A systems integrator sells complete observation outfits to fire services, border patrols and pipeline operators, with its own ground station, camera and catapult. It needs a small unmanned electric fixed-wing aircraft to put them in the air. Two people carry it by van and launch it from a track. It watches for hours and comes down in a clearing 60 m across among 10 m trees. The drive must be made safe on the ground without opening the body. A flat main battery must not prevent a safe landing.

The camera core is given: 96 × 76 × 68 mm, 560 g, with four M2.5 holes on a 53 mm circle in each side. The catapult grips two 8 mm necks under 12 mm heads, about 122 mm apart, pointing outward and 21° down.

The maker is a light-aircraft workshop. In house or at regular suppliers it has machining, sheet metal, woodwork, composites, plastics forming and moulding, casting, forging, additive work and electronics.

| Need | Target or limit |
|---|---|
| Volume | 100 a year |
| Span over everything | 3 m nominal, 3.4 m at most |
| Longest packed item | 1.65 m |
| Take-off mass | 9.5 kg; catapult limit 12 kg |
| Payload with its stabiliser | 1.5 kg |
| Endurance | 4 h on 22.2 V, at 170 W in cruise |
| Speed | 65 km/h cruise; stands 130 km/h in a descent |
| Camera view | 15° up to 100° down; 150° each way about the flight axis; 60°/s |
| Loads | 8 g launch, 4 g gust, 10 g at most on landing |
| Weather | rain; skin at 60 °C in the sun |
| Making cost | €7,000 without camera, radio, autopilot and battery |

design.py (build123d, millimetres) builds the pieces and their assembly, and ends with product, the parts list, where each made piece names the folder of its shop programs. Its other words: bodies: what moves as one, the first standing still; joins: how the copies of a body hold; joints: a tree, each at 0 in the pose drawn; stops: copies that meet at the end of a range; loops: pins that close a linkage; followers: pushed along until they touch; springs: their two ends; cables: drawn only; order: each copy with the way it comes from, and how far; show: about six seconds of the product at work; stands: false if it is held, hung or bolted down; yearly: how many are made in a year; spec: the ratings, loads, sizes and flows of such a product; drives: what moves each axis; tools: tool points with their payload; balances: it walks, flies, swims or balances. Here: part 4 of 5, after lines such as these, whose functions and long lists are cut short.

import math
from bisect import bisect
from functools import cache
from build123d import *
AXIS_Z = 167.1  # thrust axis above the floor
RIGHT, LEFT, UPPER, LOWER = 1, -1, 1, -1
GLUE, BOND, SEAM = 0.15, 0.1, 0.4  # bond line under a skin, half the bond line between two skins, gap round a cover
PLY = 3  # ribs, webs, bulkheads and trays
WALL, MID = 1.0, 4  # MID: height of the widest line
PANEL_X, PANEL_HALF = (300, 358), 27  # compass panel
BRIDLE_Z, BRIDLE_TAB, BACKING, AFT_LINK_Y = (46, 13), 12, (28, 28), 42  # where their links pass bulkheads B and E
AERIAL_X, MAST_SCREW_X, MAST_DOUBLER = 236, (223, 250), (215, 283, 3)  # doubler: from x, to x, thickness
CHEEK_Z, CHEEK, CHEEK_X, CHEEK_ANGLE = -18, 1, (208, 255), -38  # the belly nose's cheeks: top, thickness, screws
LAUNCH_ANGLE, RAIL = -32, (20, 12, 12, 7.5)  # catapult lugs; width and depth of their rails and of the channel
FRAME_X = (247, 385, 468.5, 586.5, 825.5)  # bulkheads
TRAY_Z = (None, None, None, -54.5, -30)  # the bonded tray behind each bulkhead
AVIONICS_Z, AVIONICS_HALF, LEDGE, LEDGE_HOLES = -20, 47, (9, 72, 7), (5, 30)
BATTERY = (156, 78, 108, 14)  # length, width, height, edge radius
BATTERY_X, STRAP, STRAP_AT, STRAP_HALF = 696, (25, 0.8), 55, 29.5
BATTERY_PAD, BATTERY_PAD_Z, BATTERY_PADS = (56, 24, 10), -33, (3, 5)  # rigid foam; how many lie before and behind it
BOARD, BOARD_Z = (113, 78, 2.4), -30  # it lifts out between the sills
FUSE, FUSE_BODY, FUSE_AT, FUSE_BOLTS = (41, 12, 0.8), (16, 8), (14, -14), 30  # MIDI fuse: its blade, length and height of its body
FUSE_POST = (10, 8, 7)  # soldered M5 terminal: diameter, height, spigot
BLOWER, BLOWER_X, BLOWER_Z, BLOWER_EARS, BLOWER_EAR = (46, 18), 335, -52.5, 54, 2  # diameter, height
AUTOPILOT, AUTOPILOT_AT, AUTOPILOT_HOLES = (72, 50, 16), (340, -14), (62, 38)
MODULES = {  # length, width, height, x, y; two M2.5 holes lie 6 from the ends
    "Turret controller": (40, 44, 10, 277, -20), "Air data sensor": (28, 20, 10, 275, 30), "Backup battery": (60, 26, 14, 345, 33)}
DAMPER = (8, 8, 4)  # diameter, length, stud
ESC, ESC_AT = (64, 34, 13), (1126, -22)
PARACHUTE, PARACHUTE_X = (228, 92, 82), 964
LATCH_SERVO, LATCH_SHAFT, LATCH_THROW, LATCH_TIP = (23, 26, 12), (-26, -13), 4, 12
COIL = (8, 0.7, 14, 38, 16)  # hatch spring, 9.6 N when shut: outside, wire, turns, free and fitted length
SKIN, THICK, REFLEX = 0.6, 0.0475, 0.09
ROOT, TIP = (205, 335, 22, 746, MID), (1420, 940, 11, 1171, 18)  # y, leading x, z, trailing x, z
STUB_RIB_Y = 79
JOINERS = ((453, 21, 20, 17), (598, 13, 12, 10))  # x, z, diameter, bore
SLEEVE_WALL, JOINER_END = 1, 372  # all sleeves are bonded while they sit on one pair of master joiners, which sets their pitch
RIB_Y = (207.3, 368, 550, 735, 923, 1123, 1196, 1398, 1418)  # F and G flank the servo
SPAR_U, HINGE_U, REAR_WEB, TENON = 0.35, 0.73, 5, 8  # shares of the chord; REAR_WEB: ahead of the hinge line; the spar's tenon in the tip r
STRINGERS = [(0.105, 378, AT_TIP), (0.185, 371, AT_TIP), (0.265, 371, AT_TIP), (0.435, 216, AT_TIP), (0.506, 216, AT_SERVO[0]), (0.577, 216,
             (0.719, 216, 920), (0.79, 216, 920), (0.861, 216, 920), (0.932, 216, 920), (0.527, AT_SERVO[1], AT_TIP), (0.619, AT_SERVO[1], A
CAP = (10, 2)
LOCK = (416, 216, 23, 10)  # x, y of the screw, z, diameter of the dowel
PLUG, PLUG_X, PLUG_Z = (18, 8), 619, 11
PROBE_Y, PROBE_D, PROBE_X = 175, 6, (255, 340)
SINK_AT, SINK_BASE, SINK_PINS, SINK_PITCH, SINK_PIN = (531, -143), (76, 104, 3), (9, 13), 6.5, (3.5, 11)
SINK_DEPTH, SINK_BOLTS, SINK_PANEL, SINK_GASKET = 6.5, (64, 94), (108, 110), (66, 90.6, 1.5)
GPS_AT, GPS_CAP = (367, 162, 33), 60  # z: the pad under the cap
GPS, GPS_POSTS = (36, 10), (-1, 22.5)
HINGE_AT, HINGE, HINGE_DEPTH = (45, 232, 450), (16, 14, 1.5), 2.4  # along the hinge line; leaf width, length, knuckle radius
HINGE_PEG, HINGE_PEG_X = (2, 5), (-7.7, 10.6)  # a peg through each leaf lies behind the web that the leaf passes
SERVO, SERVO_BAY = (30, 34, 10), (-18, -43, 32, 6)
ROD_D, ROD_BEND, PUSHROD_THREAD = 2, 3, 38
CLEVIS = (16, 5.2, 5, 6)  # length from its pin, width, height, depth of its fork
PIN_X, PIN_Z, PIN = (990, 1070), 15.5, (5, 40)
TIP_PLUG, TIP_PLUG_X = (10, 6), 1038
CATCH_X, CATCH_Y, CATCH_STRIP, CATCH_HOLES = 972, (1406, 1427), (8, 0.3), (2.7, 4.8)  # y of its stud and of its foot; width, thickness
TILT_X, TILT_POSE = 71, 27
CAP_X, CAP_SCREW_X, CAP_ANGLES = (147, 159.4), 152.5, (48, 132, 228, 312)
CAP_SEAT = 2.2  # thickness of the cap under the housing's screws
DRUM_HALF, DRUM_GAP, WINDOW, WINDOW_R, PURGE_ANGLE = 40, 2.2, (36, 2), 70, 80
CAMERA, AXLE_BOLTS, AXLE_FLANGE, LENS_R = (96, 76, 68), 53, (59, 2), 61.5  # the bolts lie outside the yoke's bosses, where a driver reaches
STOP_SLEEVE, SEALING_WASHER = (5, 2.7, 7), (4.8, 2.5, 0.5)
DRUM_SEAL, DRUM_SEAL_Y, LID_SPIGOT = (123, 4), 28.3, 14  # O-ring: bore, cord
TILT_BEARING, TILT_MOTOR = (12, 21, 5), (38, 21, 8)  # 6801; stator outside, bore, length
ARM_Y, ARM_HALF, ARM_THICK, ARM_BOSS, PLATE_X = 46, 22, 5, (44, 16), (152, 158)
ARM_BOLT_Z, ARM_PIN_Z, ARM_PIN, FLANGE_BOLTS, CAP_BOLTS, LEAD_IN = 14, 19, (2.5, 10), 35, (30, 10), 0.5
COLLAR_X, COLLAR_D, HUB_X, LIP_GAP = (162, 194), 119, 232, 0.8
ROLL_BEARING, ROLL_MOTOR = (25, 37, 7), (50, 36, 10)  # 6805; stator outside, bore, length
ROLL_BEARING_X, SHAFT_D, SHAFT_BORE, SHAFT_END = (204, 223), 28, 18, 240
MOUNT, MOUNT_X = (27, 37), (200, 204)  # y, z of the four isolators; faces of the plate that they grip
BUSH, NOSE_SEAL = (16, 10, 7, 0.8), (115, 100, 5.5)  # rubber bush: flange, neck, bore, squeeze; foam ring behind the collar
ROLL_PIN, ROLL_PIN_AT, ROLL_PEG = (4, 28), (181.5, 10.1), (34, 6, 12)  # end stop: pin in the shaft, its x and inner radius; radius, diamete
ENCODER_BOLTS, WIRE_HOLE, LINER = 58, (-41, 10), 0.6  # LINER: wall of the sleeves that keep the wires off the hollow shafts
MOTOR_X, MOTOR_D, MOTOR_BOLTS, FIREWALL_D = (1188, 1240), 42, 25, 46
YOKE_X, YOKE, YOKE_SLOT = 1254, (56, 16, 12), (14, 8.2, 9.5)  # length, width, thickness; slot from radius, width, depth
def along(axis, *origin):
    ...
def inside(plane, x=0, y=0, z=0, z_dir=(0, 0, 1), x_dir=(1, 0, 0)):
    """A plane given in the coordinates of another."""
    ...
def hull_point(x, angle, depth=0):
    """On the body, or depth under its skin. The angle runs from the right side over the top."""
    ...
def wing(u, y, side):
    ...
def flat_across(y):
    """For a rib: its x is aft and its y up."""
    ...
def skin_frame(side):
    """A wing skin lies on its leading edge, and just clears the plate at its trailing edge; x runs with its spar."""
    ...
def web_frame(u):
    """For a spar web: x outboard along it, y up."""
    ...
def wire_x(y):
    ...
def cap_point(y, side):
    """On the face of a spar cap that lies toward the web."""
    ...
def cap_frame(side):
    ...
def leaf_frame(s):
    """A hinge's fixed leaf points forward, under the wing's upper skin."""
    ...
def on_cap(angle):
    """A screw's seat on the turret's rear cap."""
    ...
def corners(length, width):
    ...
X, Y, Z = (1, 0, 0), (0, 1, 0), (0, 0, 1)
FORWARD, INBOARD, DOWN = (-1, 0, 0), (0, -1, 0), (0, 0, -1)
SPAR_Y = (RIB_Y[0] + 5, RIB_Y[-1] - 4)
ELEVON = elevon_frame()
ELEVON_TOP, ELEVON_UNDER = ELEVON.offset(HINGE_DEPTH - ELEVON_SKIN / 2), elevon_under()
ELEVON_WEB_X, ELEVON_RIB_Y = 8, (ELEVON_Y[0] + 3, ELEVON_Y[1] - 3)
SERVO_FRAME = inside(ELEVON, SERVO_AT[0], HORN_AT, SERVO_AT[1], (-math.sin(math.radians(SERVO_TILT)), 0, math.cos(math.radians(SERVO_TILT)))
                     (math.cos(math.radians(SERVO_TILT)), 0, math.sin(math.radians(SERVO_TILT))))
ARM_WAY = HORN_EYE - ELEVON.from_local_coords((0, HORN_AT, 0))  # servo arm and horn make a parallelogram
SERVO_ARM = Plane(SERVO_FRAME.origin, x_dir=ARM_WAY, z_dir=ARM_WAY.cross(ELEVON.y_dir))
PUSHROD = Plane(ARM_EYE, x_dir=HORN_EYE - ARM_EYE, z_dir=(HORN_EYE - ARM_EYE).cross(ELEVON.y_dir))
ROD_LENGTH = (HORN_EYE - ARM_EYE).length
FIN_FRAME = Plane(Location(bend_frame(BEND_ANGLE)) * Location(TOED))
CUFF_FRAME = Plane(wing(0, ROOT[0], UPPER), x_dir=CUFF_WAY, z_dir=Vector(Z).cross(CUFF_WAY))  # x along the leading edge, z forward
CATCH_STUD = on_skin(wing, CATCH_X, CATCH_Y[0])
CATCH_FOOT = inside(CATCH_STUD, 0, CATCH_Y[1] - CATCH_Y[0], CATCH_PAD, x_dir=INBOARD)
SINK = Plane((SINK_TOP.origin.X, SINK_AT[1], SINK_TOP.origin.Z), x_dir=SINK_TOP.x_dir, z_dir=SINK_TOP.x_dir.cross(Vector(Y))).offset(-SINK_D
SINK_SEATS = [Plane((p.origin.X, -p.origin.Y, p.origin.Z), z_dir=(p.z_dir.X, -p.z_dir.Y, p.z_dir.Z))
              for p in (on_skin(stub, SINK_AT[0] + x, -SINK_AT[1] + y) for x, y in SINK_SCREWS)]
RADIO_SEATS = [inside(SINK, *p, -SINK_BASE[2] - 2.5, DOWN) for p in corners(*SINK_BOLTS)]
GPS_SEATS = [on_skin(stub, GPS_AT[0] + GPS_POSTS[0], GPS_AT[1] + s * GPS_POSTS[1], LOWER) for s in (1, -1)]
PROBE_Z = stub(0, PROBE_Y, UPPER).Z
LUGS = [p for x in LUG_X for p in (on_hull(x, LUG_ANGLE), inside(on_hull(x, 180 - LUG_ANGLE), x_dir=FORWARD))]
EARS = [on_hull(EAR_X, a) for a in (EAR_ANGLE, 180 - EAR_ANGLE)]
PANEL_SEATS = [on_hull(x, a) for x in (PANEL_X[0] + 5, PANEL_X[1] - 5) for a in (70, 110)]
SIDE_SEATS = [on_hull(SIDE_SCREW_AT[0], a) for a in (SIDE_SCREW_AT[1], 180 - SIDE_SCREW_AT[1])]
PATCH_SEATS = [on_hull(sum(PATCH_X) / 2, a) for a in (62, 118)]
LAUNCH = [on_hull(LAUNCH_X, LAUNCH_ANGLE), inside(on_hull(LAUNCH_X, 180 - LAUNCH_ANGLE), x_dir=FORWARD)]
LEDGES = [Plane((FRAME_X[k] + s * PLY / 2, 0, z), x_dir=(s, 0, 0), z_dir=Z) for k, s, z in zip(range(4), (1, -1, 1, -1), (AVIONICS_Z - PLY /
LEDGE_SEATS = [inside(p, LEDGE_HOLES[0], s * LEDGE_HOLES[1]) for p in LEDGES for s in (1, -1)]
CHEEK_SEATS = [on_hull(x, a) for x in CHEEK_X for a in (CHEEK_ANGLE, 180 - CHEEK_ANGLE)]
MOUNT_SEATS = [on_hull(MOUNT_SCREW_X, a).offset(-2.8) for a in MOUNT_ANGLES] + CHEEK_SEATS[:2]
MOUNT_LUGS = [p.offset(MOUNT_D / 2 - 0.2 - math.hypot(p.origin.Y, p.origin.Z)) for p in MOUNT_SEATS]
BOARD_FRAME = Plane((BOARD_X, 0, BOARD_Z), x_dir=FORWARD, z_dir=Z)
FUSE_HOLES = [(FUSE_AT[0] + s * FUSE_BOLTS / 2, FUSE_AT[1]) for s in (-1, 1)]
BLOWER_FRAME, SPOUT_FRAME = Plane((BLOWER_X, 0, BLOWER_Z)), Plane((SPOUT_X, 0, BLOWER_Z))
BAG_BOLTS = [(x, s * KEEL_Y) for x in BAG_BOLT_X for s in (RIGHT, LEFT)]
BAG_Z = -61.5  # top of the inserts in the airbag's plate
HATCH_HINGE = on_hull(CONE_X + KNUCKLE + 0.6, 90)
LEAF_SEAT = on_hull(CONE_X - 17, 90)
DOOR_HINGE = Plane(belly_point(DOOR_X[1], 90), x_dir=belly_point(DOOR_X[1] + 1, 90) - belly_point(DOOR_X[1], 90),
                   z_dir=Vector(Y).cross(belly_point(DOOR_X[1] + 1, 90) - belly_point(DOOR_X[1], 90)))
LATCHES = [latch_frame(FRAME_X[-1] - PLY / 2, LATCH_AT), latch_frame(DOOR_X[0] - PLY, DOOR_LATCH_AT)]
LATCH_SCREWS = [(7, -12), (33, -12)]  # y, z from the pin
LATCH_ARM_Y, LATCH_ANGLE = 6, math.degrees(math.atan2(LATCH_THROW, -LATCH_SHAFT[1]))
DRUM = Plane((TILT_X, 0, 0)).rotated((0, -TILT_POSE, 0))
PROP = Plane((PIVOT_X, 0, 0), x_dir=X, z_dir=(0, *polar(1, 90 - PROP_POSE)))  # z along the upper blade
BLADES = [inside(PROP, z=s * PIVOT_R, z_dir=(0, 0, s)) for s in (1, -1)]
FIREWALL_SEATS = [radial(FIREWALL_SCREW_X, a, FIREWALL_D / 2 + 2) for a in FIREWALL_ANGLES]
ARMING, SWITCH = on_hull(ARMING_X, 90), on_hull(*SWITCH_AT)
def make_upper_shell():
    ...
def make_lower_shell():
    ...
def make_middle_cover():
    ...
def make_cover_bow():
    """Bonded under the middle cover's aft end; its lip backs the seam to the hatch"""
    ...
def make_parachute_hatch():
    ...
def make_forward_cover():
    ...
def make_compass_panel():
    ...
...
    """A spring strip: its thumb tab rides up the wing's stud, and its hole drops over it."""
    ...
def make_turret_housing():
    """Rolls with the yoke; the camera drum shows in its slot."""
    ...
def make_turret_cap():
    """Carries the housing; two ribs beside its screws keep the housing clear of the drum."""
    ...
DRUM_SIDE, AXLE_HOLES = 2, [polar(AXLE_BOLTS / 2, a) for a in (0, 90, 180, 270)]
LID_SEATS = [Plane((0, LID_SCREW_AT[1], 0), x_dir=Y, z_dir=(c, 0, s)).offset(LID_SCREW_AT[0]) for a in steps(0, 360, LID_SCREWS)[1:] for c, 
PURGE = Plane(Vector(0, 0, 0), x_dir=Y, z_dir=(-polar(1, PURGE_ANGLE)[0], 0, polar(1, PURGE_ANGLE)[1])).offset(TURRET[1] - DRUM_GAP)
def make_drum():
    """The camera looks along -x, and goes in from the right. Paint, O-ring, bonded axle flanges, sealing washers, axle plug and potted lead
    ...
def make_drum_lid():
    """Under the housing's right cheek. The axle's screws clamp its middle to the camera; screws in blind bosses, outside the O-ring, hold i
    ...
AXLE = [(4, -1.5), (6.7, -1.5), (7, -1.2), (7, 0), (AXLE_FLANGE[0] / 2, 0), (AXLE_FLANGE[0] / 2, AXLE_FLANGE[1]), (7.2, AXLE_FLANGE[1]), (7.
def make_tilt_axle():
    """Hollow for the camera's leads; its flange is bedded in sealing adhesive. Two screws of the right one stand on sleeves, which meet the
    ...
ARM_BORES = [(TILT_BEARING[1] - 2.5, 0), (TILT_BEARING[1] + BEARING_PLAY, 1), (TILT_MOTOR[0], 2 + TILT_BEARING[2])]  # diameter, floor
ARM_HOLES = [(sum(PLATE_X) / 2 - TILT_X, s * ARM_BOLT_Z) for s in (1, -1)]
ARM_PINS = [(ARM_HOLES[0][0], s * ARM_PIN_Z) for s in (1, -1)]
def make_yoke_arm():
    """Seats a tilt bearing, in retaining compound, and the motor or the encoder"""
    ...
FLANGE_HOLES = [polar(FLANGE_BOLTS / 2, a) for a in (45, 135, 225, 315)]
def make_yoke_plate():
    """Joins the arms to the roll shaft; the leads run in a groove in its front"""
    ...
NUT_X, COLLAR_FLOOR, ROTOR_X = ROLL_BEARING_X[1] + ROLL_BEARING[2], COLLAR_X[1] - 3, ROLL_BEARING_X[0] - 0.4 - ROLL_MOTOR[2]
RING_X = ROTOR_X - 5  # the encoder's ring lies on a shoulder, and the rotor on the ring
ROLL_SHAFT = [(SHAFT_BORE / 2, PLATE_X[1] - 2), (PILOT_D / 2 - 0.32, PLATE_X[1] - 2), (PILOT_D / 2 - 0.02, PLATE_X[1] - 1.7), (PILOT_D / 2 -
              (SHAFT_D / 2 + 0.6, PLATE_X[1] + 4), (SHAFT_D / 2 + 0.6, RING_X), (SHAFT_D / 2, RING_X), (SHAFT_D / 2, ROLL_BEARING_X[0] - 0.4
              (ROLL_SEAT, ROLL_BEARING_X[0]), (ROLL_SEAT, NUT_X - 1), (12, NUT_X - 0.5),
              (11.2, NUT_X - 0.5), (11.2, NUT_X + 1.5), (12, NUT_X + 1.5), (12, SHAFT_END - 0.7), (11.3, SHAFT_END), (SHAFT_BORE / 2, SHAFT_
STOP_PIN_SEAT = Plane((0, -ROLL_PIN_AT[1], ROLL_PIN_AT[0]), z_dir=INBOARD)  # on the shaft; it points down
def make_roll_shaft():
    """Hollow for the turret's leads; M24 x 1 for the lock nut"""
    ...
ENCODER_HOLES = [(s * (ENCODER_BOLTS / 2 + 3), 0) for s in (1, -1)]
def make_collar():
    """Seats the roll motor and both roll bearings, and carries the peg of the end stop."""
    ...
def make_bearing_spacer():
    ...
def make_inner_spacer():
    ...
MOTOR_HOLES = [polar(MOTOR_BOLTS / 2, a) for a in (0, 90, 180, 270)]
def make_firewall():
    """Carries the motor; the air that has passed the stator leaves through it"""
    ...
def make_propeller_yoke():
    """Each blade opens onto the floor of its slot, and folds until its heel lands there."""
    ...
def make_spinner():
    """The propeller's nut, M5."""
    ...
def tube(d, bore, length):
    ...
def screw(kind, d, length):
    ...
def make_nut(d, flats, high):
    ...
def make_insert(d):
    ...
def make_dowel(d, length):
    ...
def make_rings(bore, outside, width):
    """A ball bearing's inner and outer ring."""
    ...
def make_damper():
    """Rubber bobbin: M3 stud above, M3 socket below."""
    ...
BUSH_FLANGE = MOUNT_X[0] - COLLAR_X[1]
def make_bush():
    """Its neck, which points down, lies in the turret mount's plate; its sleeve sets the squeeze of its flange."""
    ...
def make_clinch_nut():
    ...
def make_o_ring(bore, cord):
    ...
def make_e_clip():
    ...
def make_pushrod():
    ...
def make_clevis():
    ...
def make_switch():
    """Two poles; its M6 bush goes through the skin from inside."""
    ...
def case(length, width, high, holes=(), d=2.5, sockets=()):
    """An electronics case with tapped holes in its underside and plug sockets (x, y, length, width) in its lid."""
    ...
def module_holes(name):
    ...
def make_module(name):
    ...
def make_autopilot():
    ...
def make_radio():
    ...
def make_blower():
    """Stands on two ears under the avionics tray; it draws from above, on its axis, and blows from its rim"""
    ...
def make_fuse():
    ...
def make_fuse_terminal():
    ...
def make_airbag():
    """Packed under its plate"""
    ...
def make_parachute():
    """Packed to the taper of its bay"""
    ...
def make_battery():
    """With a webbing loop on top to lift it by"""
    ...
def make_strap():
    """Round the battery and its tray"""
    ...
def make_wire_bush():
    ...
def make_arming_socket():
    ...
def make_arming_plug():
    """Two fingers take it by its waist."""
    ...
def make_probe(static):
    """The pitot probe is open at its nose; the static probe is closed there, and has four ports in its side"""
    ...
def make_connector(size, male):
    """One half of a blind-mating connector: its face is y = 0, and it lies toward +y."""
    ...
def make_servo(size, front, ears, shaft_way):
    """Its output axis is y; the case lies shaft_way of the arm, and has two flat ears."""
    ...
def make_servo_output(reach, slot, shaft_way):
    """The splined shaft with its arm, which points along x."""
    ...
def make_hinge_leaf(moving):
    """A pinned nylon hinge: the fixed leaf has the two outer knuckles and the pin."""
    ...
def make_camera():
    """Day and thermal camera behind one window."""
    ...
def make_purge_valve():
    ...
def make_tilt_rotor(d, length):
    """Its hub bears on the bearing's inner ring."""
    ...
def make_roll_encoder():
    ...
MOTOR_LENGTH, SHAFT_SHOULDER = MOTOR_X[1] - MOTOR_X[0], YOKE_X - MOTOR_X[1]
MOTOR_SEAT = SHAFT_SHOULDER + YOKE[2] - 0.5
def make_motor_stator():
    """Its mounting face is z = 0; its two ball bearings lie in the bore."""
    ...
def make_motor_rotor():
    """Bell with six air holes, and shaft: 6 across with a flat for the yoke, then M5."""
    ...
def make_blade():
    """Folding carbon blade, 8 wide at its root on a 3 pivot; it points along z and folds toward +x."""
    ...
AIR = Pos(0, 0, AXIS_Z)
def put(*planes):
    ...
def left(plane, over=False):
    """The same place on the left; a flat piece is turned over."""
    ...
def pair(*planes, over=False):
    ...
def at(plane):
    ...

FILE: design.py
def in_latch(x=0, y=0, z=0, **turn):
    return put(*(inside(p, x, y, z, **turn) for p in LATCHES))


def sunk(planes, depth):
    return [p.offset(-depth) for p in planes]


COMPASS, COMPASS_AT = (22, 16, 4), (sum(PANEL_X) / 2, 0)
COMPASS_Z = hull_point(COMPASS_AT[0], 90, WALL + GLUE).Z - COMPASS[2] / 2
SEAT = WALL + GLUE  # from a screw's head to the insert under the skin
DECK = AVIONICS_Z + PLY / 2
BATTERY_Z = TRAY_Z[3] + PLY / 2

PAD_X = [BATTERY_X + s * (BATTERY[0] / 2 + (k + 0.5) * BATTERY_PAD[2]) for s, count in zip((-1, 1), BATTERY_PADS) for k in reversed(range(count))]
FUSE_SEATS = [inside(BOARD_FRAME, *p, BOARD[2]) for p in FUSE_HOLES]
AFT_LINKS = [flat_across(s * AFT_LINK_Y) for s in (RIGHT, LEFT)]
AXLES = [inside(DRUM, y=s * DRUM_HALF, z_dir=(0, s, 0)) for s in (RIGHT, LEFT)]
AXLE_SEATS = [inside(axle, *p, AXLE_FLANGE[1]) for axle in AXLES for p in AXLE_HOLES]
STOP_SEATS, PLAIN_SEATS = sunk(AXLE_SEATS[2:4], -SEALING_WASHER[2]), sunk(AXLE_SEATS[:2] + AXLE_SEATS[4:], -SEALING_WASHER[2])
DRUM_SEATS = [Plane(Location(DRUM) * Location(seat)) for seat in LID_SEATS]
ARM = along(Y, TILT_X, ARM_Y, 0)
ROLL = along(X, 0, 0, 0)
YOKE_FRAME = Plane((YOKE_X, 0, 0), x_dir=PROP.z_dir, z_dir=X)
LATCH_ARM = dict(x_dir=(LATCH_THROW, 0, -LATCH_SHAFT[1]), z_dir=(LATCH_SHAFT[1], 0, LATCH_THROW))
SERVO_PLACE = (LATCH_SHAFT[0], LATCH_ARM_Y, LATCH_SHAFT[1])
ROLL_PEG_SEAT = along(FORWARD, COLLAR_FLOOR, 0, ROLL_PEG[0])
MOUNT_SLEEVE = MOUNT_X[1] + BUSH_FLANGE - COLLAR_X[1]
POST = LEAF_SEAT.offset(GLUE)
LOCK_SCREW = along(Z, *LOCK_SEAT.origin).offset(0.12)
CLEVISES = [PUSHROD, inside(PUSHROD, ROD_LENGTH, x_dir=FORWARD)]
LEAVES = [[leaf_frame(s) for s in HINGE_AT], [inside(ELEVON, y=s) for s in HINGE_AT]]  # fixed, moving
CAP_LENGTH = (cap_point(SPAR_Y[1], UPPER) - cap_point(SPAR_Y[0], UPPER)).length
SLEEVE_Y = RIB_Y[0] - PLY / 2
RIB_BUSH_X = wire_x(RIB_Y[1])
RIB_BUSH = along(Y, RIB_BUSH_X, RIB_Y[1] + PLY / 2, middle(wing, RIB_BUSH_X, RIB_Y[1]))
PLUG_FRAME, TIP_PLUG_FRAME = Plane((PLUG_X, SLEEVE_Y, PLUG_Z)), Plane((TIP_PLUG_X, TIP[0], PIN_Z))


def make_joiner(k):
    return tube(*JOINERS[k][2:], 2 * JOINER_END)


def make_centre_sleeve(k):
    return tube(JOINERS[k][2] + 2 * SLEEVE_WALL, JOINERS[k][2] + 0.1, 2 * STUB_END_Y + PLY)


def make_wing_sleeve(k):
    r, length = JOINERS[k][2] / 2, JOINER_END + 0.3 - SLEEVE_Y
    return turned([(r + 0.05, 0), (r + SLEEVE_WALL, 0), (r + SLEEVE_WALL, length + 1), (0, length + 1), (0, length), (r + 0.05, length)])


def make_spar_cap():
    return plate(Rectangle(CAP_LENGTH, CAP[0], align=(Align.MIN, Align.CENTER)), CAP[1])


def make_brick(length, width, high):
    with BuildPart() as part:
        Box(length, width, high)
    return part.part


if __name__ == "__main__":
    button, small_button, tapping = screw("ISO7380", 3, 6), screw("ISO7380", 2.5, 6), screw("TAPPING", 2.2, 6.5)
    small_insert, small_nut, stop_sleeve = make_insert(2.5), make_nut(3, 5.5, 4), tube(*STOP_SLEEVE)
    roll_inner, roll_outer = make_rings(*ROLL_BEARING)
    tilt_inner, tilt_outer = make_rings(*TILT_BEARING)
    copies = lambda places, piece: [place * piece for place in places]
    assembly = Compound(children=[
        AIR * make_lower_shell(),  # Lower shell-1
        AIR * make_upper_shell(),  # Upper shell-1
        AIR * make_nose_frame(),  # Nose frame-1
        AIR * make_tail_cone(),  # Tail cone-1
        at(along(X, FRAME_X[0], 0, 0)) * make_bulkhead_a(),  # Bulkhead A-1
        at(along(X, FRAME_X[1], 0, 0)) * make_bulkhead_b(),  # Bulkhead B-1
        at(along(X, FRAME_X[2], 0, 0)) * make_bulkhead_c(),  # Bulkhead C-1
        at(along(X, FRAME_X[3], 0, 0)) * make_bulkhead_d(),  # Bulkhead D-1
        at(along(X, FRAME_X[4], 0, 0)) * make_bulkhead_e(),  # Bulkhead E-1
        *copies(put(*LEDGES), make_tray_ledge()),  # Tray ledge
        *copies(put(*LEDGE_SEATS), small_insert),  # Ledge insert
        at(Plane.XY.offset(AVIONICS_Z)) * make_avionics_tray(),  # Avionics tray-1
        *copies(put(*sunk(LEDGE_SEATS[:4], -PLY)), small_button),  # Tray screw
        at(Plane.XY.offset(TRAY_Z[3])) * make_battery_tray(),  # Battery tray-1
        at(Plane.XY.offset(TRAY_Z[4])) * make_parachute_floor(),  # Parachute floor-1
        AIR * make_right_bay_wall(),  # Right bay wall-1
        AIR * make_left_bay_wall(),  # Left bay wall-1
        *copies(put(*sunk(SIDE_SEATS, -0.05)), tapping),  # Side screw
        AIR * make_floor_frame(),  # Floor frame-1
        *copies(pair(flat_across(STUB_END_Y), over=True), make_fairing_end_rib()),  # Fairing end rib
        *copies(pair(flat_across(STUB_RIB_Y), over=True), make_fairing_inner_rib()),  # Fairing inner rib
        at(along(Y, JOINERS[0][0], -STUB_END_Y - PLY / 2, JOINERS[0][1])) * make_centre_sleeve(0),  # Front centre sleeve-1
        at(along(Y, JOINERS[1][0], -STUB_END_Y - PLY / 2, JOINERS[1][1])) * make_centre_sleeve(1),  # Rear centre sleeve-1
        at(along(Y, JOINERS[0][0], -JOINER_END, JOINERS[0][1])) * make_joiner(0),  # Front joiner-1
        at(along(Y, JOINERS[1][0], -JOINER_END, JOINERS[1][1])) * make_joiner(1),  # Rear joiner-1
        *copies(pair(along(Y, LOCK[0], LOCK_Y, LOCK[2])), make_lock_dowel()),  # Lock dowel
        *copies(pair(inside(PLUG_FRAME, y=-1, z_dir=DOWN), over=True), make_connector(PLUG, False)),  # Root socket
        AIR * make_right_nose_strip(),  # Right nose strip-1
        AIR * make_left_nose_strip(),  # Left nose strip-1
        at(along(X, PROBE_X[0], PROBE_Y, PROBE_Z)) * make_probe(False),  # Pitot probe-1
        at(along(X, PROBE_X[0], -PROBE_Y, PROBE_Z)) * make_probe(True),  # Static probe-1
        *copies(put(*LAUNCH), make_launch_pad()),  # Launch pad
        *copies(put(*sunk(LAUNCH, -0.05)), make_launch_lug()),  # Launch lug
        *copies(put(*sunk(LAUNCH, RAIL[3] + 1)), tube(10, 5.3, 1)),  # Lug washer
        *copies(put(*(inside(p, z=-RAIL[3] - 1, z_dir=DOWN) for p in LAUNCH)), make_nut(5, 8, 2.5)),  # Lug nut
        at(flat_across(0)) * make_forward_link(),  # Forward link-1
        *copies(put(*AFT_LINKS), make_aft_link()),  # Aft link
        *copies(put(along(X, FRAME_X[1] + PLY, 0, BRIDLE_Z[0]), *(along(X, FRAME_X[4] - PLY, s * AFT_LINK_Y, BRIDLE_Z[1]) for s in (RIGHT, LEFT))), make_backing_plate()),  # Backing plate
        # covers
        AIR * make_right_forward_sill(),  # Right forward sill-1
        AIR * make_left_forward_sill(),  # Left forward sill-1
        *copies(put(*AFT_SILLS), make_aft_sill()),  # Aft sill
        *copies(put(*sunk(LUGS + EARS, SEAT + 0.1)), small_insert),  # Cover insert
        *copies(put(*sunk(LUGS + EARS, -0.05)), small_button),  # Cover screw
        AIR * make_forward_cover(),  # Forward cover-1
        AIR * make_compass_panel(),  # Compass panel-1
        *copies(put(*PANEL_SEATS), tapping),  # Panel screw
        at(Plane((*COMPASS_AT, COMPASS_Z))) * make_brick(*COMPASS),  # Compass-1
        AIR * make_mast(),  # Mast-1
        *copies(put(*(along(DOWN, x, 0, MAST_PAD) for x in MAST_SCREW_X)), screw("TAPPING", 2.2, 9.5)),  # Mast screw
        at(along(Z, AERIAL_X, 0, MAST_PAD + 1)) * tube(6, 0, 90),  # Aerial-1
        AIR * make_middle_cover(),  # Middle cover-1
        AIR * make_cover_bow(),  # Cover bow-1
        AIR * make_chafe_plate(),  # Chafe plate-1
        *copies(put(*sunk(PATCH_SEATS, -PATCH_TOP)), small_button),  # Plate screw
        *copies(put(*(inside(p, z=-WALL - 0.2, z_dir=DOWN) for p in PATCH_SEATS)), make_nut(2.5, 5, 2.75)),  # Plate nut
        # avionics and supply
        at(Plane((*AUTOPILOT_AT, DECK + DAMPER[1]))) * make_autopilot(),  # Autopilot-1
        *copies(put(*(Plane((*p, DECK)) for p in AUTOPILOT_FEET)), make_damper()),  # Autopilot damper
        *copies(put(*(along(DOWN, *p, DECK - PLY) for p in AUTOPILOT_FEET)), button),  # Damper screw
        at(Plane((*MODULES["Turret controller"][3:], DECK))) * make_module("Turret controller"),  # Turret controller-1
        at(Plane((*MODULES["Air data sensor"][3:], DECK))) * make_module("Air data sensor"),  # Air data sensor-1
        at(Plane((*MODULES["Backup battery"][3:], DECK))) * make_module("Backup battery"),  # Backup battery-1
        *copies(put(*(along(DOWN, *p, DECK - PLY) for p in MODULE_FEET)), small_button),  # Module screw
        at(BLOWER_FRAME) * make_blower(),  # Blower-1
        AIR * make_blower_duct(),  # Blower duct-1
        *copies(put(*(Plane((*p, BLOWER_Z + BLOWER_EAR)) for p in BLOWER_FEET)), tapping),  # Blower screw
        at(Plane((BATTERY_X, 0, BATTERY_Z))) * make_battery(),  # Battery-1
        *copies(put(*(Plane((BATTERY_X + s * STRAP_AT, 0, BATTERY_Z)) for s in (-1, 1))), make_strap()),  # Battery strap
        *copies(put(*(along(X, x, 0, BATTERY_PAD_Z) for x in PAD_X)), make_battery_pad()),  # Battery pad
        at(SWITCH) * make_switch(),  # Main switch-1
        at(SWITCH) * make_nut(6, 10, 3),  # Switch nut-1
        at(BOARD_FRAME) * make_power_board(),  # Power board-1
        *copies(put(*sunk(LEDGE_SEATS[4:], -BOARD[2])), small_button),  # Board screw
        *copies(put(*FUSE_SEATS), make_fuse_terminal()),  # Fuse terminal
        at(inside(BOARD_FRAME, *FUSE_AT, BOARD[2] + FUSE_POST[1])) * make_fuse(),  # Motor fuse-1
        *copies(put(*sunk(FUSE_SEATS, -FUSE_POST[1] - FUSE[2])), screw("ISO7380", 5, 8)),  # Fuse screw
        AIR * make_receiver_seat(),  # Receiver seat-1
        AIR * make_receiver_cap(),  # Receiver cap-1
        at(along(DOWN, *GPS_AT)) * tube(GPS[0], 0, GPS[1]),  # Satellite receiver-1
        *copies(put(*sunk(GPS_SEATS, -0.05)), screw("TAPPING", 2.2, 9.5)),  # Receiver screw
        AIR * make_sink_frame(),  # Sink frame-1
        AIR * make_sink_panel(),  # Sink panel-1
        *copies(put(*sunk(SINK_SEATS, -0.05)), tapping),  # Frame screw
        at(SINK.offset(SINK_GASKET[2] / 2)) * make_sink_gasket(),  # Sink gasket-1
        at(SINK) * make_heat_sink(),  # Heat sink-1
        at(inside(SINK, z=-SINK_BASE[2], z_dir=DOWN)) * make_radio(),  # Radio-1
        AIR * make_radio_cover(),  # Radio cover-1
        *copies(put(*sunk(RADIO_SEATS, -2)), screw("TAPPING", 2.2, 13)),  # Radio screw
        at(Plane((ESC_AT[0], 0, ESC_AT[1] + 0.1))) * case(*ESC, sockets=[(-26, 0, 5, 20), (26, 0, 5, 20)]),  # Motor controller-1
        at(ARMING) * make_arming_socket(),  # Arming socket-1
        at(ARMING) * make_arming_plug(),  # Arming plug-1
        # recovery
        at(Plane((PARACHUTE_X, 0, TRAY_Z[4] + PLY / 2))) * make_parachute(),  # Parachute-1
        AIR * make_parachute_hatch(),  # Parachute hatch-1
        AIR * make_hatch_leaf(),  # Hatch leaf-1
        AIR * make_hatch_eye(),  # Hatch eye-1
        AIR * make_hatch_bow(),  # Hatch bow-1
        *copies(put(*sunk([LEAF_SEAT, EYE_SEAT], SEAT + 0.1)), small_insert),  # Hatch insert
        at(EYE_SEAT.offset(0.15)) * small_button,  # Hatch screw-1
        at(POST) * stop_sleeve,  # Hatch post-1
        at(POST.offset(STOP_SLEEVE[2])) * screw("ISO4762", 2.5, 12),  # Post screw-1
        at(KICKER_FRAME) * make_kicker_guide(),  # Kicker guide-1
        at(KICKER_FRAME) * make_kicker(),  # Kicker-1
        at(KICKER_FRAME.offset(KICKER_CLIP - 0.7)) * make_e_clip(),  # Kicker clip-1
        at(KICKER_FRAME.offset(-COIL[4])) * make_hatch_spring(),  # Hatch spring-1
        at(inside(HATCH_HINGE, y=-12, z_dir=Y)) * make_dowel(3, 24),  # Hatch pin-1
        *copies(in_latch(), make_latch_bracket()),  # Latch bracket
        *copies(in_latch(), make_latch_pin()),  # Latch pin
        *copies(in_latch(*SERVO_PLACE), make_servo(LATCH_SERVO, 6, [(x - LATCH_SHAFT[0], y - LATCH_ARM_Y) for x, y in LATCH_EARS], 1)),  # Latch servo
        *copies(in_latch(*SERVO_PLACE, **LATCH_ARM), make_servo_output(13.8, 1, 1)),  # Latch servo arm
        *copies(put(*(inside(p, *e, LATCH_SHAFT[1] + 1) for p in LATCHES for e in LATCH_EARS)), tapping),  # Latch servo screw
        *copies(put(*(inside(p, PLY, *e, X, Y) for p in LATCHES for e in LATCH_SCREWS)), screw("TAPPING", 2.2, 9.5)),  # Bracket screw
        AIR * make_airbag(),  # Airbag-1
        AIR * make_airbag_plate(),  # Airbag plate-1
        *copies(put(*(Plane((*p, BAG_Z)) for p in BAG_BOLTS)), make_insert(3)),  # Airbag insert
        *copies(put(*(Plane((*p, BLOWER_Z)) for p in BAG_BOLTS)), screw("ISO7380", 3, 12)),  # Airbag screw
        AIR * make_belly_nose(),  # Belly nose-1
        *copies(put(*sunk(CHEEK_SEATS[2:], SEAT + 0.1)), small_insert),  # Cheek insert
        *copies(put(*sunk(CHEEK_SEATS[2:], -GLUE - CHEEK - 0.05)), small_button),  # Cheek screw
        *copies(put(*sunk(CHEEK_SEATS[:2], -GLUE - CHEEK - 0.05)), screw("ISO7380", 2.5, 12)),  # Nose screw
        AIR * make_belly_door(),  # Belly door-1
        AIR * make_belly_tail(),  # Belly tail-1
        at(inside(DOOR_HINGE, y=-12, z_dir=Y)) * make_dowel(3, 24),  # Door pin-1
        # wing panels
        at(skin_frame(LOWER)) * make_right_lower_skin(),  # Right lower skin-1
        at(left(skin_frame(LOWER))) * make_left_lower_skin(),  # Left lower skin-1
        at(skin_frame(UPPER)) * make_right_upper_skin(),  # Right upper skin-1
        at(left(skin_frame(UPPER))) * make_left_upper_skin(),  # Left upper skin-1
        at(CUFF_FRAME) * make_right_cuff(),  # Right cuff-1
        at(left(CUFF_FRAME)) * make_left_cuff(),  # Left cuff-1
        *copies(pair(cap_frame(LOWER), cap_frame(UPPER)), make_spar_cap()),  # Spar cap
        *copies(pair(web_frame(SPAR_U), over=True), make_spar_web()),  # Spar web
        *copies(pair(REAR_FRAME, over=True), make_rear_web()),  # Rear web
        *copies(pair(web_frame(STRINGERS[0][0]), over=True), make_stringer_a()),  # Stringer A
        *copies(pair(web_frame(STRINGERS[1][0]), over=True), make_stringer_b()),  # Stringer B
        *copies(pair(web_frame(STRINGERS[2][0]), over=True), make_stringer_c()),  # Stringer C
        *copies(pair(web_frame(STRINGERS[3][0]), over=True), make_stringer_d()),  # Stringer D
        *copies(pair(web_frame(STRINGERS[4][0]), over=True), make_stringer_e()),  # Stringer E
        *copies(pair(web_frame(STRINGERS[5][0]), over=True), make_stringer_f()),  # Stringer F
        *copies(pair(web_frame(STRINGERS[6][0]), over=True), make_stringer_g()),  # Stringer G
        *copies(pair(web_frame(STRINGERS[7][0]), over=True), make_stringer_h()),  # Stringer H
        *copies(pair(web_frame(STRINGERS[8][0]), over=True), make_stringer_i()),  # Stringer I
        *copies(pair(web_frame(STRINGERS[9][0]), over=True), make_stringer_j()),  # Stringer J
        *copies(pair(web_frame(STRINGERS[10][0]), over=True), make_stringer_k()),  # Stringer K
        *copies(pair(web_frame(STRINGERS[11][0]), over=True), make_stringer_l()),  # Stringer L
        *copies(pair(web_frame(STRINGERS[12][0]), over=True), make_stringer_m()),  # Stringer M
        *copies(pair(flat_across(RIB_Y[0]), over=True), make_rib_a()),  # Rib A
        *copies(pair(flat_across(RIB_Y[1]), over=True), make_rib_b()),  # Rib B
        *copies(pair(flat_across(RIB_Y[2]), over=True), make_rib_c()),  # Rib C
        *copies(pair(flat_across(RIB_Y[3]), over=True), make_rib_d()),  # Rib D
        *copies(pair(flat_across(RIB_Y[4]), over=True), make_rib_e()),  # Rib E
        *copies(pair(flat_across(RIB_Y[5]), over=True), make_rib_f()),  # Rib F
        *copies(pair(flat_across(RIB_Y[6]), over=True), make_rib_g()),  # Rib G
        *copies(pair(flat_across(RIB_Y[7]), over=True), make_rib_h()),  # Rib H
        *copies(pair(flat_across(RIB_Y[8]), over=True), make_rib_i()),  # Rib I
        *copies(pair(along(Y, JOINERS[0][0], SLEEVE_Y, JOINERS[0][1])), make_wing_sleeve(0)),  # Front wing sleeve
        *copies(pair(along(Y, JOINERS[1][0], SLEEVE_Y, JOINERS[1][1])), make_wing_sleeve(1)),  # Rear wing sleeve
        AIR * make_right_lock_block(),  # Right lock block-1
        AIR * make_left_lock_block(),  # Left lock block-1
        *copies(pair(LOCK_SCREW), screw("ISO7380", 4, 20)),  # Wing lock screw
        *copies(pair(PLUG_FRAME, over=True), make_connector(PLUG, True)),  # Root plug
        *copies(pair(inside(TIP_PLUG_FRAME, y=-0.5, z_dir=DOWN), over=True), make_connector(TIP_PLUG, False)),  # Tip socket
        AIR * make_right_catch_block(),  # Right catch block-1
        AIR * make_left_catch_block(),  # Left catch block-1
        # elevons
        *copies(pair(ELEVON_TOP, over=True), make_elevon_top()),  # Elevon top
        *copies(pair(ELEVON_UNDER, over=True), make_elevon_bottom()),  # Elevon bottom
        *copies(pair(ELEVON_WEB, over=True), make_elevon_web()),  # Elevon web
        *copies(pair(flat_across(ELEVON_RIB_Y[0]), over=True), make_elevon_inner_rib()),  # Elevon inner rib
        *copies(pair(flat_across(ELEVON_RIB_Y[1]), over=True), make_elevon_outer_rib()),  # Elevon outer rib
        *copies(pair(HORN_FRAME, over=True), make_horn()),  # Horn
        *copies(pair(*LEAVES[0]), make_hinge_leaf(False)),  # Hinge fixed leaf
        *copies(pair(*LEAVES[1]), make_hinge_leaf(True)),  # Hinge moving leaf
        *copies(pair(*(inside(p, x, z=HINGE[2], z_dir=DOWN) for x, leaves in zip(HINGE_PEG_X, LEAVES) for p in leaves)), make_dowel(*HINGE_PEG)),  # Hinge peg
        AIR * make_right_servo_seat(),  # Right servo seat-1
        AIR * make_left_servo_seat(),  # Left servo seat-1
        *copies(pair(SERVO_FRAME, over=True), make_servo(SERVO, 8, SERVO_EARS, -1)),  # Wing servo
        *copies(pair(SERVO_ARM, over=True), make_servo_output(ARM_WAY.length, 0, -1)),  # Wing servo arm
        AIR * make_right_servo_cover(),  # Right servo cover-1
        AIR * make_left_servo_cover(),  # Left servo cover-1
        *copies(pair(*(inside(SERVO_FRAME, *p, -3, DOWN) for p in SERVO_EARS)), screw("TAPPING", 2.2, 9.5)),  # Servo screw
        *copies(pair(inside(PUSHROD, (ROD_LENGTH + PUSHROD_THREAD) / 2, z_dir=X, x_dir=Y)), make_pushrod()),  # Pushrod
        *copies(pair(*CLEVISES), make_clevis()),  # Clevis
        *copies(pair(*(inside(p, CLEVIS[0], z_dir=X, x_dir=Y) for p in CLEVISES)), make_nut(2, 4, 1.6)),  # Jam nut
        *copies(pair(*(inside(PUSHROD, x, CLEVIS[1] / 2, z_dir=Y) for x in (0, ROD_LENGTH))), screw("ISO4762", 2, 8)),  # Clevis screw
        *copies(pair(*(inside(PUSHROD, x, -CLEVIS[1] / 2, z_dir=INBOARD) for x in (0, ROD_LENGTH))), make_nut(2, 4, 2.2)),  # Clevis nut
        # winglets
        AIR * make_right_elbow(),  # Right elbow-1
        AIR * make_left_elbow(),  # Left elbow-1
        *copies(pair(*(along(INBOARD, x, TIP[0] + 13, PIN_Z) for x in PIN_X)), make_dowel(*PIN)),  # Winglet pin
        *copies(pair(TIP_PLUG_FRAME, over=True), make_connector(TIP_PLUG, True)),  # Tip plug
        *copies(pair(FIN_FRAME, over=True), make_fin_skin_a()),  # Fin skin A
        *copies(pair(FIN_FRAME, over=True), make_fin_skin_b()),  # Fin skin B
        *copies(pair(FIN_FRAME, over=True), make_fin_frame()),  # Fin frame
        *copies(pair(FIN_FRAME, over=True), make_fin_cap()),  # Fin cap
        *copies(pair(FIN_FRAME, over=True), make_lamp_lens()),  # Lamp lens
        *copies(pair(inside(FIN_FRAME, *LED_AT)), make_brick(*LED)),  # Position light
        *copies(pair(CATCH_FOOT), make_winglet_catch()),  # Winglet catch
        *copies(pair(CATCH_STUD.offset(-SKIN - GLUE - 0.2), CATCH_FOOT), small_insert),  # Catch insert
        *copies(pair(CATCH_FOOT.offset(CATCH_STRIP[1])), small_button),  # Catch screw

        *copies(pair(CATCH_STUD.offset(0.03)), screw("ISO4762", 2.5, 6)),  # Catch stud
        # turret
        AIR * make_turret_mount(),  # Turret mount-1
        *copies(put(*MOUNT_LUGS), small_insert),  # Mount insert
        *copies(put(*MOUNT_SEATS[:2]), screw("ISO7380", 2.5, 8)),  # Mount screw
        at(ROLL.offset(SEAL_X - NOSE_SEAL[2] / 2)) * make_nose_seal(),  # Nose seal-1
        *copies(put(*(along(axis, x, *p) for axis, x in zip((FORWARD, X), MOUNT_X) for p in MOUNTS)), make_bush()),  # Turret bush
        *copies(put(*(along(X, COLLAR_X[1], *p) for p in MOUNTS)), tube(BUSH[2], 4.2, MOUNT_SLEEVE)),  # Bush sleeve
        *copies(put(*(along(X, COLLAR_X[1] + MOUNT_SLEEVE, *p) for p in MOUNTS)), tube(BUSH[0], 4.3, 1)),  # Bush washer
        *copies(put(*(along(X, COLLAR_X[1] + MOUNT_SLEEVE + 1, *p) for p in MOUNTS)), screw("ISO4762", 4, 25)),  # Turret bolt
        *copies(put(*(along(FORWARD, COLLAR_FLOOR, *p) for p in MOUNTS)), make_clinch_nut()),  # Collar nut
        at(ROLL) * make_collar(),  # Collar-1
        at(ROLL_PEG_SEAT) * tube(ROLL_PEG[1], 3.2, ROLL_PEG[2]),  # Roll stop-1
        at(ROLL_PEG_SEAT.offset(ROLL_PEG[2])) * screw("ISO4762", 3, 16),  # Roll stop screw-1
        *copies(pair(RIB_BUSH) + put(along(FORWARD, COLLAR_FLOOR, 0, WIRE_HOLE[0])), make_wire_bush()),  # Wire bush
        *copies(put(*(ROLL.offset(x) for x in ROLL_BEARING_X)), roll_outer),  # Roll bearing outer
        *copies(put(*(ROLL.offset(x) for x in ROLL_BEARING_X)), roll_inner),  # Roll bearing inner
        at(ROLL.offset(ROLL_BEARING_X[0] + ROLL_BEARING[2])) * make_bearing_spacer(),  # Bearing spacer-1
        at(ROLL.offset(ROLL_BEARING_X[0] + ROLL_BEARING[2])) * make_inner_spacer(),  # Inner spacer-1
        at(ROLL.offset(ROTOR_X)) * tube(ROLL_MOTOR[0] - 0.04, *ROLL_MOTOR[1:]),  # Roll stator-1
        at(ROLL.offset(ROTOR_X)) * tube(ROLL_MOTOR[1] - 1, SHAFT_D + 0.04, ROLL_MOTOR[2]),  # Roll rotor-1
        at(ROLL.offset(COLLAR_FLOOR - 2)) * make_roll_encoder(),  # Roll encoder-1
        at(ROLL.offset(RING_X)) * tube(ROLL_MOTOR[1] - 0.5, SHAFT_D + 0.04, ROTOR_X - RING_X),  # Roll encoder ring-1
        *copies(put(*(along(FORWARD, COLLAR_FLOOR - 2, *p) for p in ENCODER_HOLES)), screw("ISO4762", 2.5, 5)),  # Encoder screw
        at(ROLL) * make_roll_shaft(),  # Roll shaft-1
        at(ROLL) * Location(STOP_PIN_SEAT) * make_dowel(*ROLL_PIN),  # Roll stop pin-1
        at(ROLL.offset(ROLL_SHAFT[0][1] - 0.3)) * tube(SHAFT_BORE - 0.1, SHAFT_BORE - 2 * LINER, SHAFT_END - ROLL_SHAFT[0][1] + 1),  # Roll liner-1
        at(ROLL.offset(NUT_X)) * turned([(12, 0), (14.2, 0), (14.2, 2.5), (16, 2.5), (16, 8), (12, 8)]),  # Lock nut-1
        at(ROLL.offset(PLATE_X[0])) * make_yoke_plate(),  # Yoke plate-1
        *copies(put(*(along(X, PLATE_X[1] + 4, *p) for p in FLANGE_HOLES)), screw("ISO4762", 3, 10)),  # Flange screw
        *copies(pair(ARM), make_yoke_arm()),  # Yoke arm
        *copies(pair(*(inside(ARM, *p, ARM_THICK) for p in ARM_HOLES)), screw("ISO4762", 3, 12)),  # Arm screw
        *copies(pair(*(inside(ARM, *p, ARM_THICK - ARM_PIN[1]) for p in ARM_PINS)), make_dowel(*ARM_PIN)),  # Arm dowel
        *copies(pair(ARM.offset(1)), tilt_outer),  # Tilt bearing outer
        *copies(pair(ARM.offset(1)), tilt_inner),  # Tilt bearing inner
        at(ARM.offset(ARM_BORES[2][1])) * tube(TILT_MOTOR[0] - 0.04, *TILT_MOTOR[1:]),  # Tilt stator-1
        at(ARM.offset(1 + TILT_BEARING[2])) * make_tilt_rotor(TILT_MOTOR[1] - 1, TILT_MOTOR[2]),  # Tilt rotor-1
        at(left(ARM).offset(ARM_BORES[2][1])) * tube(TILT_MOTOR[0] - 0.04, TILT_MOTOR[1], 4),  # Tilt encoder-1
        at(left(ARM).offset(1 + TILT_BEARING[2])) * make_tilt_rotor(TILT_MOTOR[1] - 1, 4),  # Tilt encoder ring-1
        AIR * make_turret_cap(),  # Turret cap-1
        *copies(put(*(along(X, CAP_X[1], *p) for p in corners(2 * CAP_BOLTS[0], 2 * CAP_BOLTS[1]))), button),  # Cap screw
        at(Plane((TILT_X, 0, 0))) * make_turret_housing(),  # Turret housing-1
        *copies(put(*sunk(map(on_cap, CAP_ANGLES), CAP_SEAT + 0.2)), small_insert),  # Housing insert
        *copies(put(*map(on_cap, CAP_ANGLES)), small_button),  # Housing screw
        at(DRUM) * make_drum(),  # Drum-1
        at(DRUM) * make_drum_lid(),  # Drum lid-1
        at(inside(DRUM, y=DRUM_SEAL_Y, z_dir=Y)) * make_o_ring(*DRUM_SEAL),  # Drum seal-1
        *copies(put(*DRUM_SEATS), tapping),  # Lid screw
        at(DRUM) * make_camera(),  # Camera-1
        at(inside(DRUM, CAMERA[0] / 2 + 1.5)) * make_brick(3, 22, 22),  # Inertial sensor-1
        at(inside(DRUM, WINDOW[1] - WINDOW_R, z_dir=FORWARD, x_dir=Y)) * tube(WINDOW[0], 0, WINDOW[1]),  # Window-1
        at(DRUM) * Location(PURGE) * make_purge_valve(),  # Purge valve-1
        *copies(put(*AXLES), make_tilt_axle()),  # Tilt axle
        at(AXLES[1].offset(AXLE[0][1])) * tube(2 * AXLE[0][0] - 0.1, 2 * (AXLE[0][0] - LINER), AXLE[-1][1] - AXLE[0][1] + 0.5),  # Tilt liner-1
        at(AXLES[0].offset(AXLE[-1][1])) * turned([(0, -6), (AXLE[0][0] + 0.2, -6), (AXLE[0][0] + 0.2, 0), (5.5, 0), (5.5, 1), (0, 1)]),  # Axle plug-1
        *copies(put(*PLAIN_SEATS), screw("ISO4762", 2.5, 10)),  # Axle screw
        *copies(put(*STOP_SEATS), stop_sleeve),  # Tilt stop
        *copies(put(*sunk(STOP_SEATS, -STOP_SLEEVE[2] - SEALING_WASHER[2])), screw("ISO4762", 2.5, 16)),  # Tilt stop screw
        *copies(put(*AXLE_SEATS, *sunk(STOP_SEATS, -STOP_SLEEVE[2])), tube(*SEALING_WASHER)),  # Sealing washer
        # propeller
        at(ROLL) * make_firewall(),  # Firewall-1
        *copies(put(*FIREWALL_SEATS), button),  # Firewall screw
        at(ROLL.offset(MOTOR_X[1])) * make_motor_stator(),  # Motor stator-1
        at(YOKE_FRAME.offset(-SHAFT_SHOULDER)) * make_motor_rotor(),  # Motor rotor-1
        *copies(put(*(along(X, MOTOR_X[1] + 3, *p) for p in MOTOR_HOLES)), screw("ISO4762", 3, 8)),  # Motor screw
        at(YOKE_FRAME) * make_propeller_yoke(),  # Propeller yoke-1
        at(inside(YOKE_FRAME, 0, 7.5, YOKE[2] / 2, Y)) * turned([(0, -5), (1.15, -5), (1.5, -4.6), (1.5, 0), (0, 0)]),  # Set screw-1
        at(YOKE_FRAME.offset(YOKE[2])) * make_spinner(),  # Spinner-1
        *copies(put(*BLADES), make_blade()),  # Blade
        *copies(put(*(inside(p, y=YOKE[1] / 2, z_dir=Y) for p in BLADES)), screw("ISO7380", 3, 22)),  # Pivot screw
        *copies(put(*(inside(p, y=-YOKE[1] / 2, z_dir=INBOARD) for p in BLADES)), small_nut),  # Pivot nut
    ])


# ---------------------------------------------------------------- product


def made(material, finish, *names):
    return {name: {"folder": name.lower().replace(" ", "_"), "material": material, "finish": finish} for name in names}


def bought(what, *names, **more):
    return {name: {"bought": what, **more} for name in names}


def both(*names):
    return [f"{hand} {name}" for name in names for hand in ("Right", "Left")]


def one(*names):
    return [f"{name}-1" for name in names]


def some(name, count, first=1):
    return [f"{name}-{k}" for k in range(first, first + count)]


def spot(p, hand=RIGHT):
    x, y, z = p
    return [x, hand * y, z + AXIS_Z]


def way(v, hand=RIGHT):
    x, y, z = v
    return [x, hand * y, z]


def step(names, source, travel, hand=RIGHT, **more):
    return {"put": [names] if isinstance(names, str) else names, "from": way(source, hand), "travel": travel, **more}


def each(name, planes, travel, first=1, hand=RIGHT):
    """One step a copy, along its seat's axis; a negative travel brings it from behind."""
    return [step(f"{name}-{k}", p.z_dir * math.copysign(1, travel), abs(travel), hand) for k, p in enumerate(planes, first)]


def group(name, first, *more):
    return {"group": name, "steps": [{"put": [first] if isinstance(first, str) else first}, *more]}


def join(how, to, *names):
    return [[name, to, how] for name in names]


def tapped(d, holes, z0, z1, male=False):
    return [{"male": male, "d": d, "pitch": PITCH[d], "from": [x, y, z0], "to": [x, y, z1]} for x, y in holes]


def hinge(name, on, moves, origin, axis, span=None, hand=RIGHT, **more):
    return {"name": name, "type": "hinge", "on": on, "moves": moves, "at": spot(origin, hand), "axis": way(Vector(axis) * hand, hand), **({"range": span} if span else {}), **more}


def slide(name, moves, origin, axis, span, **more):
    return {"name": name, "type": "slide", "on": "airframe", "moves": moves, "at": spot(origin), "axis": way(axis), "range": span, **more}


PITCH = {2: 0.4, 2.5: 0.45, 3: 0.5, 4: 0.7, 5: 0.8, 6: 0.75, 24: 1}
PAINT, SILVER, BLACK = "#b9c7d2 paint", "#aeb2b9 paint", "black plastic"
HANDS = ((RIGHT, "Right", "right", 1), (LEFT, "Left", "left", 2))
LIDS = (("hatch", 1), ("door", 2))
SILLS = {"Right forward sill-1": (1, 3), "Left forward sill-1": (2, 4), "Aft sill-1": (5, 7), "Aft sill-2": (6, 8)}  # and their inserts
RIBS, FOAM = [f"Rib {k}" for k in "ABCDEFGHI"], [f"Stringer {k}" for k in "ABCDEFGHIJKLM"]
PAD_STACKS = [some("Battery pad", BATTERY_PADS[0]), some("Battery pad", BATTERY_PADS[1], BATTERY_PADS[0] + 1)]
AXIAL = [(0, 0)]

PIECES = {
    **made("PC", PAINT, "Lower shell", "Upper shell", "Middle cover", "Parachute hatch", *both("lower skin", "upper skin"), "Fin skin A", "Fin skin B", "Elevon top", "Elevon bottom"),
    **made("PC", "white plastic", *both("cuff")),
    **made("PA12", PAINT, "Tail cone", "Forward cover", "Compass panel", "Chafe plate", "Mast", "Belly nose", "Belly door", "Belly tail", "Hatch leaf", "Radio cover", "Receiver cap", "Sink panel",
           *both("elbow", "servo cover"), "Fin cap"),
    **made("PA12", SILVER, "Turret housing", "Turret cap", "Drum", "Drum lid"),
    **made("PA12", "light grey plastic", "Nose frame", "Aft sill", "Launch pad", "Hatch eye", "Hatch bow", "Kicker guide", "Latch bracket", "Receiver seat", "Sink frame", "Tray ledge", "Floor frame",
           "Airbag plate", "Blower duct", "Turret mount", "Cover bow", "Fin frame", *both("forward sill", "bay wall", "nose strip", "lock block", "catch block", "servo seat")),
    **made("foam", "white foam", *FOAM, "Battery pad"), **made("foam", "black foam", "Nose seal", "Sink gasket"),
    **made("resin", "clear", "Lamp lens"),
    **made("plywood", "plywood", *(f"Bulkhead {k}" for k in "ABCDE"), "Avionics tray", "Battery tray", "Parachute floor", "Fairing end rib", "Fairing inner rib",
           RIBS[0], *RIBS[2:], "Spar web", "Rear web", "Elevon web", "Elevon inner rib", "Elevon outer rib"),
    **made("phenolic laminate", "dark brown plastic", "Horn"),
    **made("stainless spring steel 301", "blackened steel", "Winglet catch"),
    **made("stainless spring steel 301", "stainless steel", "Latch pin"),
    **made("stainless steel 304", "stainless steel", "Hatch spring"),
    **made("aluminium 6061-T6", "#77744f anodised", "Collar"),
    **made("aluminium 6061-T6", "#3a3c40 anodised", "Heat sink"),
    **made("aluminium 6061-T6", "aluminium", "Firewall", "Spinner", "Yoke arm", "Yoke plate", "Bearing spacer", "Inner spacer", "Rib B", "Forward link", "Aft link", "Backing plate"),
    **made("aluminium 7075-T6", "aluminium", "Roll shaft", "Tilt axle", "Propeller yoke", "Lock dowel", "Launch lug", "Kicker"),
    **made("FR4", "green plastic", "Power board"),
    # fasteners; a machine screw without a nylon nut has a locking patch, and the inserts are knurled and set hot
    **bought("ISO7380 M2.5x6", "Cover screw", "Plate screw", "Module screw", "Tray screw", "Board screw", "Hatch screw", "Catch screw", "Housing screw", "Cheek screw"),
    **bought("ISO7380 M2.5x8", "Mount screw"), **bought("ISO7380 M2.5x12", "Nose screw"), **bought("ISO7380 M3x6", "Damper screw", "Cap screw", "Firewall screw"),
    **bought("ISO7380 M3x12", "Airbag screw"), **bought("ISO7380 M3x22", "Pivot screw"), **bought("ISO7380 M4x20", "Wing lock screw"), **bought("ISO7380 M5x8", "Fuse screw"),
    **bought("ISO4762 M2x8", "Clevis screw"), **bought("ISO4762 M2.5x5", "Encoder screw"), **bought("ISO4762 M2.5x6", "Catch stud"), **bought("ISO4762 M2.5x10", "Axle screw"),
    **bought("ISO4762 M2.5x12", "Post screw"), **bought("ISO4762 M2.5x16", "Tilt stop screw"), **bought("ISO4762 M3x16", "Roll stop screw"), **bought("ISO4762 M4x25", "Turret bolt"),
    **bought("ISO4762 M3x8", "Motor screw"), **bought("ISO4762 M3x10", "Flange screw"), **bought("ISO4762 M3x12", "Arm screw"), **bought("ISO4026 M3x5", "Set screw"),
    **bought("TAPPING 2.2x6.5", "Panel screw", "Frame screw", "Latch servo screw", "Blower screw", "Lid screw", "Side screw"),
    **bought("TAPPING 2.2x9.5", "Mast screw", "Bracket screw", "Servo screw", "Receiver screw"), **bought("TAPPING 2.2x13", "Radio screw"),
    **bought("INSERT M2.5x4", "Cover insert", "Hatch insert", "Catch insert", "Housing insert", "Ledge insert", "Cheek insert", "Mount insert"), **bought("INSERT M3x4", "Airbag insert"),
    **bought("ISO4032 M2", "Jam nut"), **bought("ISO10511 M2", "Clevis nut"), **bought("ISO10511 M2.5", "Plate nut"), **bought("ISO10511 M3", "Pivot nut"), **bought("ISO4035 M5", "Lug nut"), **bought("ISO7089 M5", "Lug washer"),
    **bought("CLINCH M4", "Collar nut"), **bought("DIN6799 4", "Kicker clip"), **bought("ROD M2x38", "Pushrod"), **bought("ORING 123x4", "Drum seal"), **bought("ISO4035 M6x0.75", "Switch nut"),
    **bought("ISO2338 2x5", "Hinge peg"), **bought("ISO2338 2.5x10", "Arm dowel"), **bought("ISO2338 3x24", "Hatch pin", "Door pin"), **bought("ISO2338 4x28", "Roll stop pin"),
    **bought("ISO2338 5x40", "Winglet pin"),
    **bought("BEARING 6805", "Roll bearing outer", "Roll bearing inner"), **bought("BEARING 6801", "Tilt bearing outer", "Tilt bearing inner"),
    **bought("self-locking bearing nut M24 x 1", "Lock nut", material="aluminium 7075-T6", finish="aluminium", grams=7, threads=tapped(24, AXIAL, 0, 8)),
    **bought("nylon sealing washer 4.8 x 2.5 x 0.5", "Sealing washer", material="PA6", finish="white plastic", grams=0.01),
    **bought("tinned solder terminal M5 10 x 8, 85 A", "Fuse terminal", material="brass C360", finish="tin", grams=4.4, threads=tapped(5, AXIAL, -BOARD[2], FUSE_POST[1])),
    **bought("MIDI bolt-down fuse 32 V 60 A", "Motor fuse", finish=BLACK, grams=5),
    **bought("aluminium spacer 5 x 2.7 x 7", "Tilt stop", "Hatch post", material="aluminium 6061-T6", finish="aluminium", grams=0.3),
    **bought("aluminium spacer 6 x 3.2 x 12", "Roll stop", material="aluminium 6061-T6", finish="aluminium", grams=0.7),
    **bought("aluminium spacer 7 x 4.2 x 16", "Bush sleeve", material="aluminium 6061-T6", finish="aluminium", grams=1.1),
    **bought("large washer 16 x 4.3 x 1", "Bush washer", material="stainless steel 304", finish="stainless steel", grams=1.5),
    **bought("flanged rubber isolator bush 16 x 7, 50 Shore A", "Turret bush", material="rubber", finish="black rubber", grams=1.4),
    **bought("rubber blanking plug 8", "Axle plug", material="rubber", finish="black rubber", grams=0.5),
    **bought("aluminium clevis M2 x 16", "Clevis", material="aluminium 6061-T6", finish="aluminium", grams=0.6,
             threads=[{"male": False, "d": ROD_D, "pitch": PITCH[ROD_D], "from": [CLEVIS[0], 0, 0], "to": [CLEVIS[3], 0, 0]}]),
    **bought("rubber bobbin isolator 8 x 8, M3 stud and socket", "Autopilot damper", finish="black rubber", grams=2,
             threads=tapped(3, AXIAL, 0, 4) + tapped(3, AXIAL, DAMPER[1], sum(DAMPER[1:]), True)),
    **bought("nylon cable bush 18 x 85", "Roll liner", material="PA6", finish="white plastic", grams=3),
    **bought("nylon cable bush 8 x 24", "Tilt liner", material="PA6", finish="white plastic", grams=0.4),
    **bought("nylon cable bush 10 x 3.5", "Wire bush", material="PA6", finish="white plastic", grams=0.1),
    **bought("pinned nylon hinge 16 x 28", "Hinge fixed leaf", "Hinge moving leaf", material="PA6", finish="white plastic", grams=0.3),
    # carbon stock
    **bought(f"pultruded carbon strip 10 x 2 x {CAP_LENGTH:.0f}", "Spar cap", finish=BLACK, grams=40),
    **bought("carbon tube 20 x 17 x 744", "Front joiner", finish=BLACK, grams=100), **bought("carbon tube 12 x 10 x 744", "Rear joiner", finish=BLACK, grams=40),
    **bought("carbon joiner sleeve 22 x 20 x 410", "Front centre sleeve", finish=BLACK, grams=40), **bought("carbon joiner sleeve 14 x 12 x 410", "Rear centre sleeve", finish=BLACK, grams=25),
    **bought("closed carbon joiner sleeve 22 x 20 x 168", "Front wing sleeve", finish=BLACK, grams=17), **bought("closed carbon joiner sleeve 14 x 12 x 168", "Rear wing sleeve", finish=BLACK, grams=11),
    # drives
    **bought("brushless outrunner motor 42 x 52, 400 kV, 22 V 800 W", "Motor stator", finish="aluminium", grams=170, threads=tapped(3, MOTOR_HOLES, 0, -6.5)),
    **bought("brushless outrunner motor 42 x 52, 400 kV, 22 V 800 W", "Motor rotor", finish="blackened steel", grams=100, threads=tapped(5, AXIAL, MOTOR_SEAT, MOTOR_SEAT + 8, True)),
    **bought("brushless motor controller 6S 60 A with brake, logic and gate drive from its own 6.5 V input", "Motor controller", finish=BLACK, grams=60),
    **bought("folding carbon propeller blade 14 x 11, pusher", "Blade", finish="#26272b plastic", grams=13),
    **bought("digital wing servo 30 x 34 x 10, 6.5 V, 1.1 N m", "Wing servo", finish=BLACK, grams=28),
    **bought("digital wing servo 30 x 34 x 10, 6.5 V, 1.1 N m", "Wing servo arm", finish="aluminium", grams=2),
    **bought("micro servo 23 x 26 x 12, 6.5 V, 0.4 N m", "Latch servo", finish=BLACK, grams=17),
    **bought("micro servo 23 x 26 x 12, 6.5 V, 0.4 N m", "Latch servo arm", finish="white plastic", grams=1),
    **bought("frameless gimbal motor 50 x 10, 12 V, 0.15 N m", "Roll stator", finish="copper", grams=55),
    **bought("frameless gimbal motor 50 x 10, 12 V, 0.15 N m", "Roll rotor", finish="stainless steel", grams=25),
    **bought("frameless gimbal motor 38 x 8, 12 V, 0.08 N m", "Tilt stator", finish="copper", grams=38),
    **bought("frameless gimbal motor 38 x 8, 12 V, 0.08 N m", "Tilt rotor", finish="stainless steel", grams=12),
    **bought("absolute ring encoder 56, 5 V", "Roll encoder", finish="green plastic", grams=6), **bought("absolute ring encoder 56, 5 V", "Roll encoder ring", finish="stainless steel", grams=8),
    **bought("absolute ring encoder 38, 5 V", "Tilt encoder", finish="green plastic", grams=6), **bought("absolute ring encoder 38, 5 V", "Tilt encoder ring", finish="stainless steel", grams=6),
    # sensors and electronics
    **bought("day and thermal zoom camera core, 12 V 9 W", "Camera", finish=BLACK, grams=560,
             threads=[{"male": False, "d": 2.5, "pitch": 0.45, "from": [x, s * CAMERA[1] / 2, z], "to": [x, s * (CAMERA[1] / 2 - 7), z]} for s in (RIGHT, LEFT) for x, z in AXLE_HOLES]),
    **bought("gyro and accelerometer module, 5 V", "Inertial sensor", finish="green plastic", grams=4),
    **bought("multispectral window 36 x 2", "Window", material="glass", finish="#14201c plastic", grams=8),
    **bought("purge valve 13", "Purge valve", finish="copper", grams=3),
    **bought("autopilot with inertial unit and barometer, 6.5 V 3 W", "Autopilot", finish="aluminium", grams=95, threads=tapped(3, corners(*AUTOPILOT_HOLES), 0, 5)),
    **bought("two-axis gimbal driver, 12 V 3 A", "Turret controller", finish=BLACK, grams=30, threads=tapped(2.5, module_holes("Turret controller"), 0, 5)),
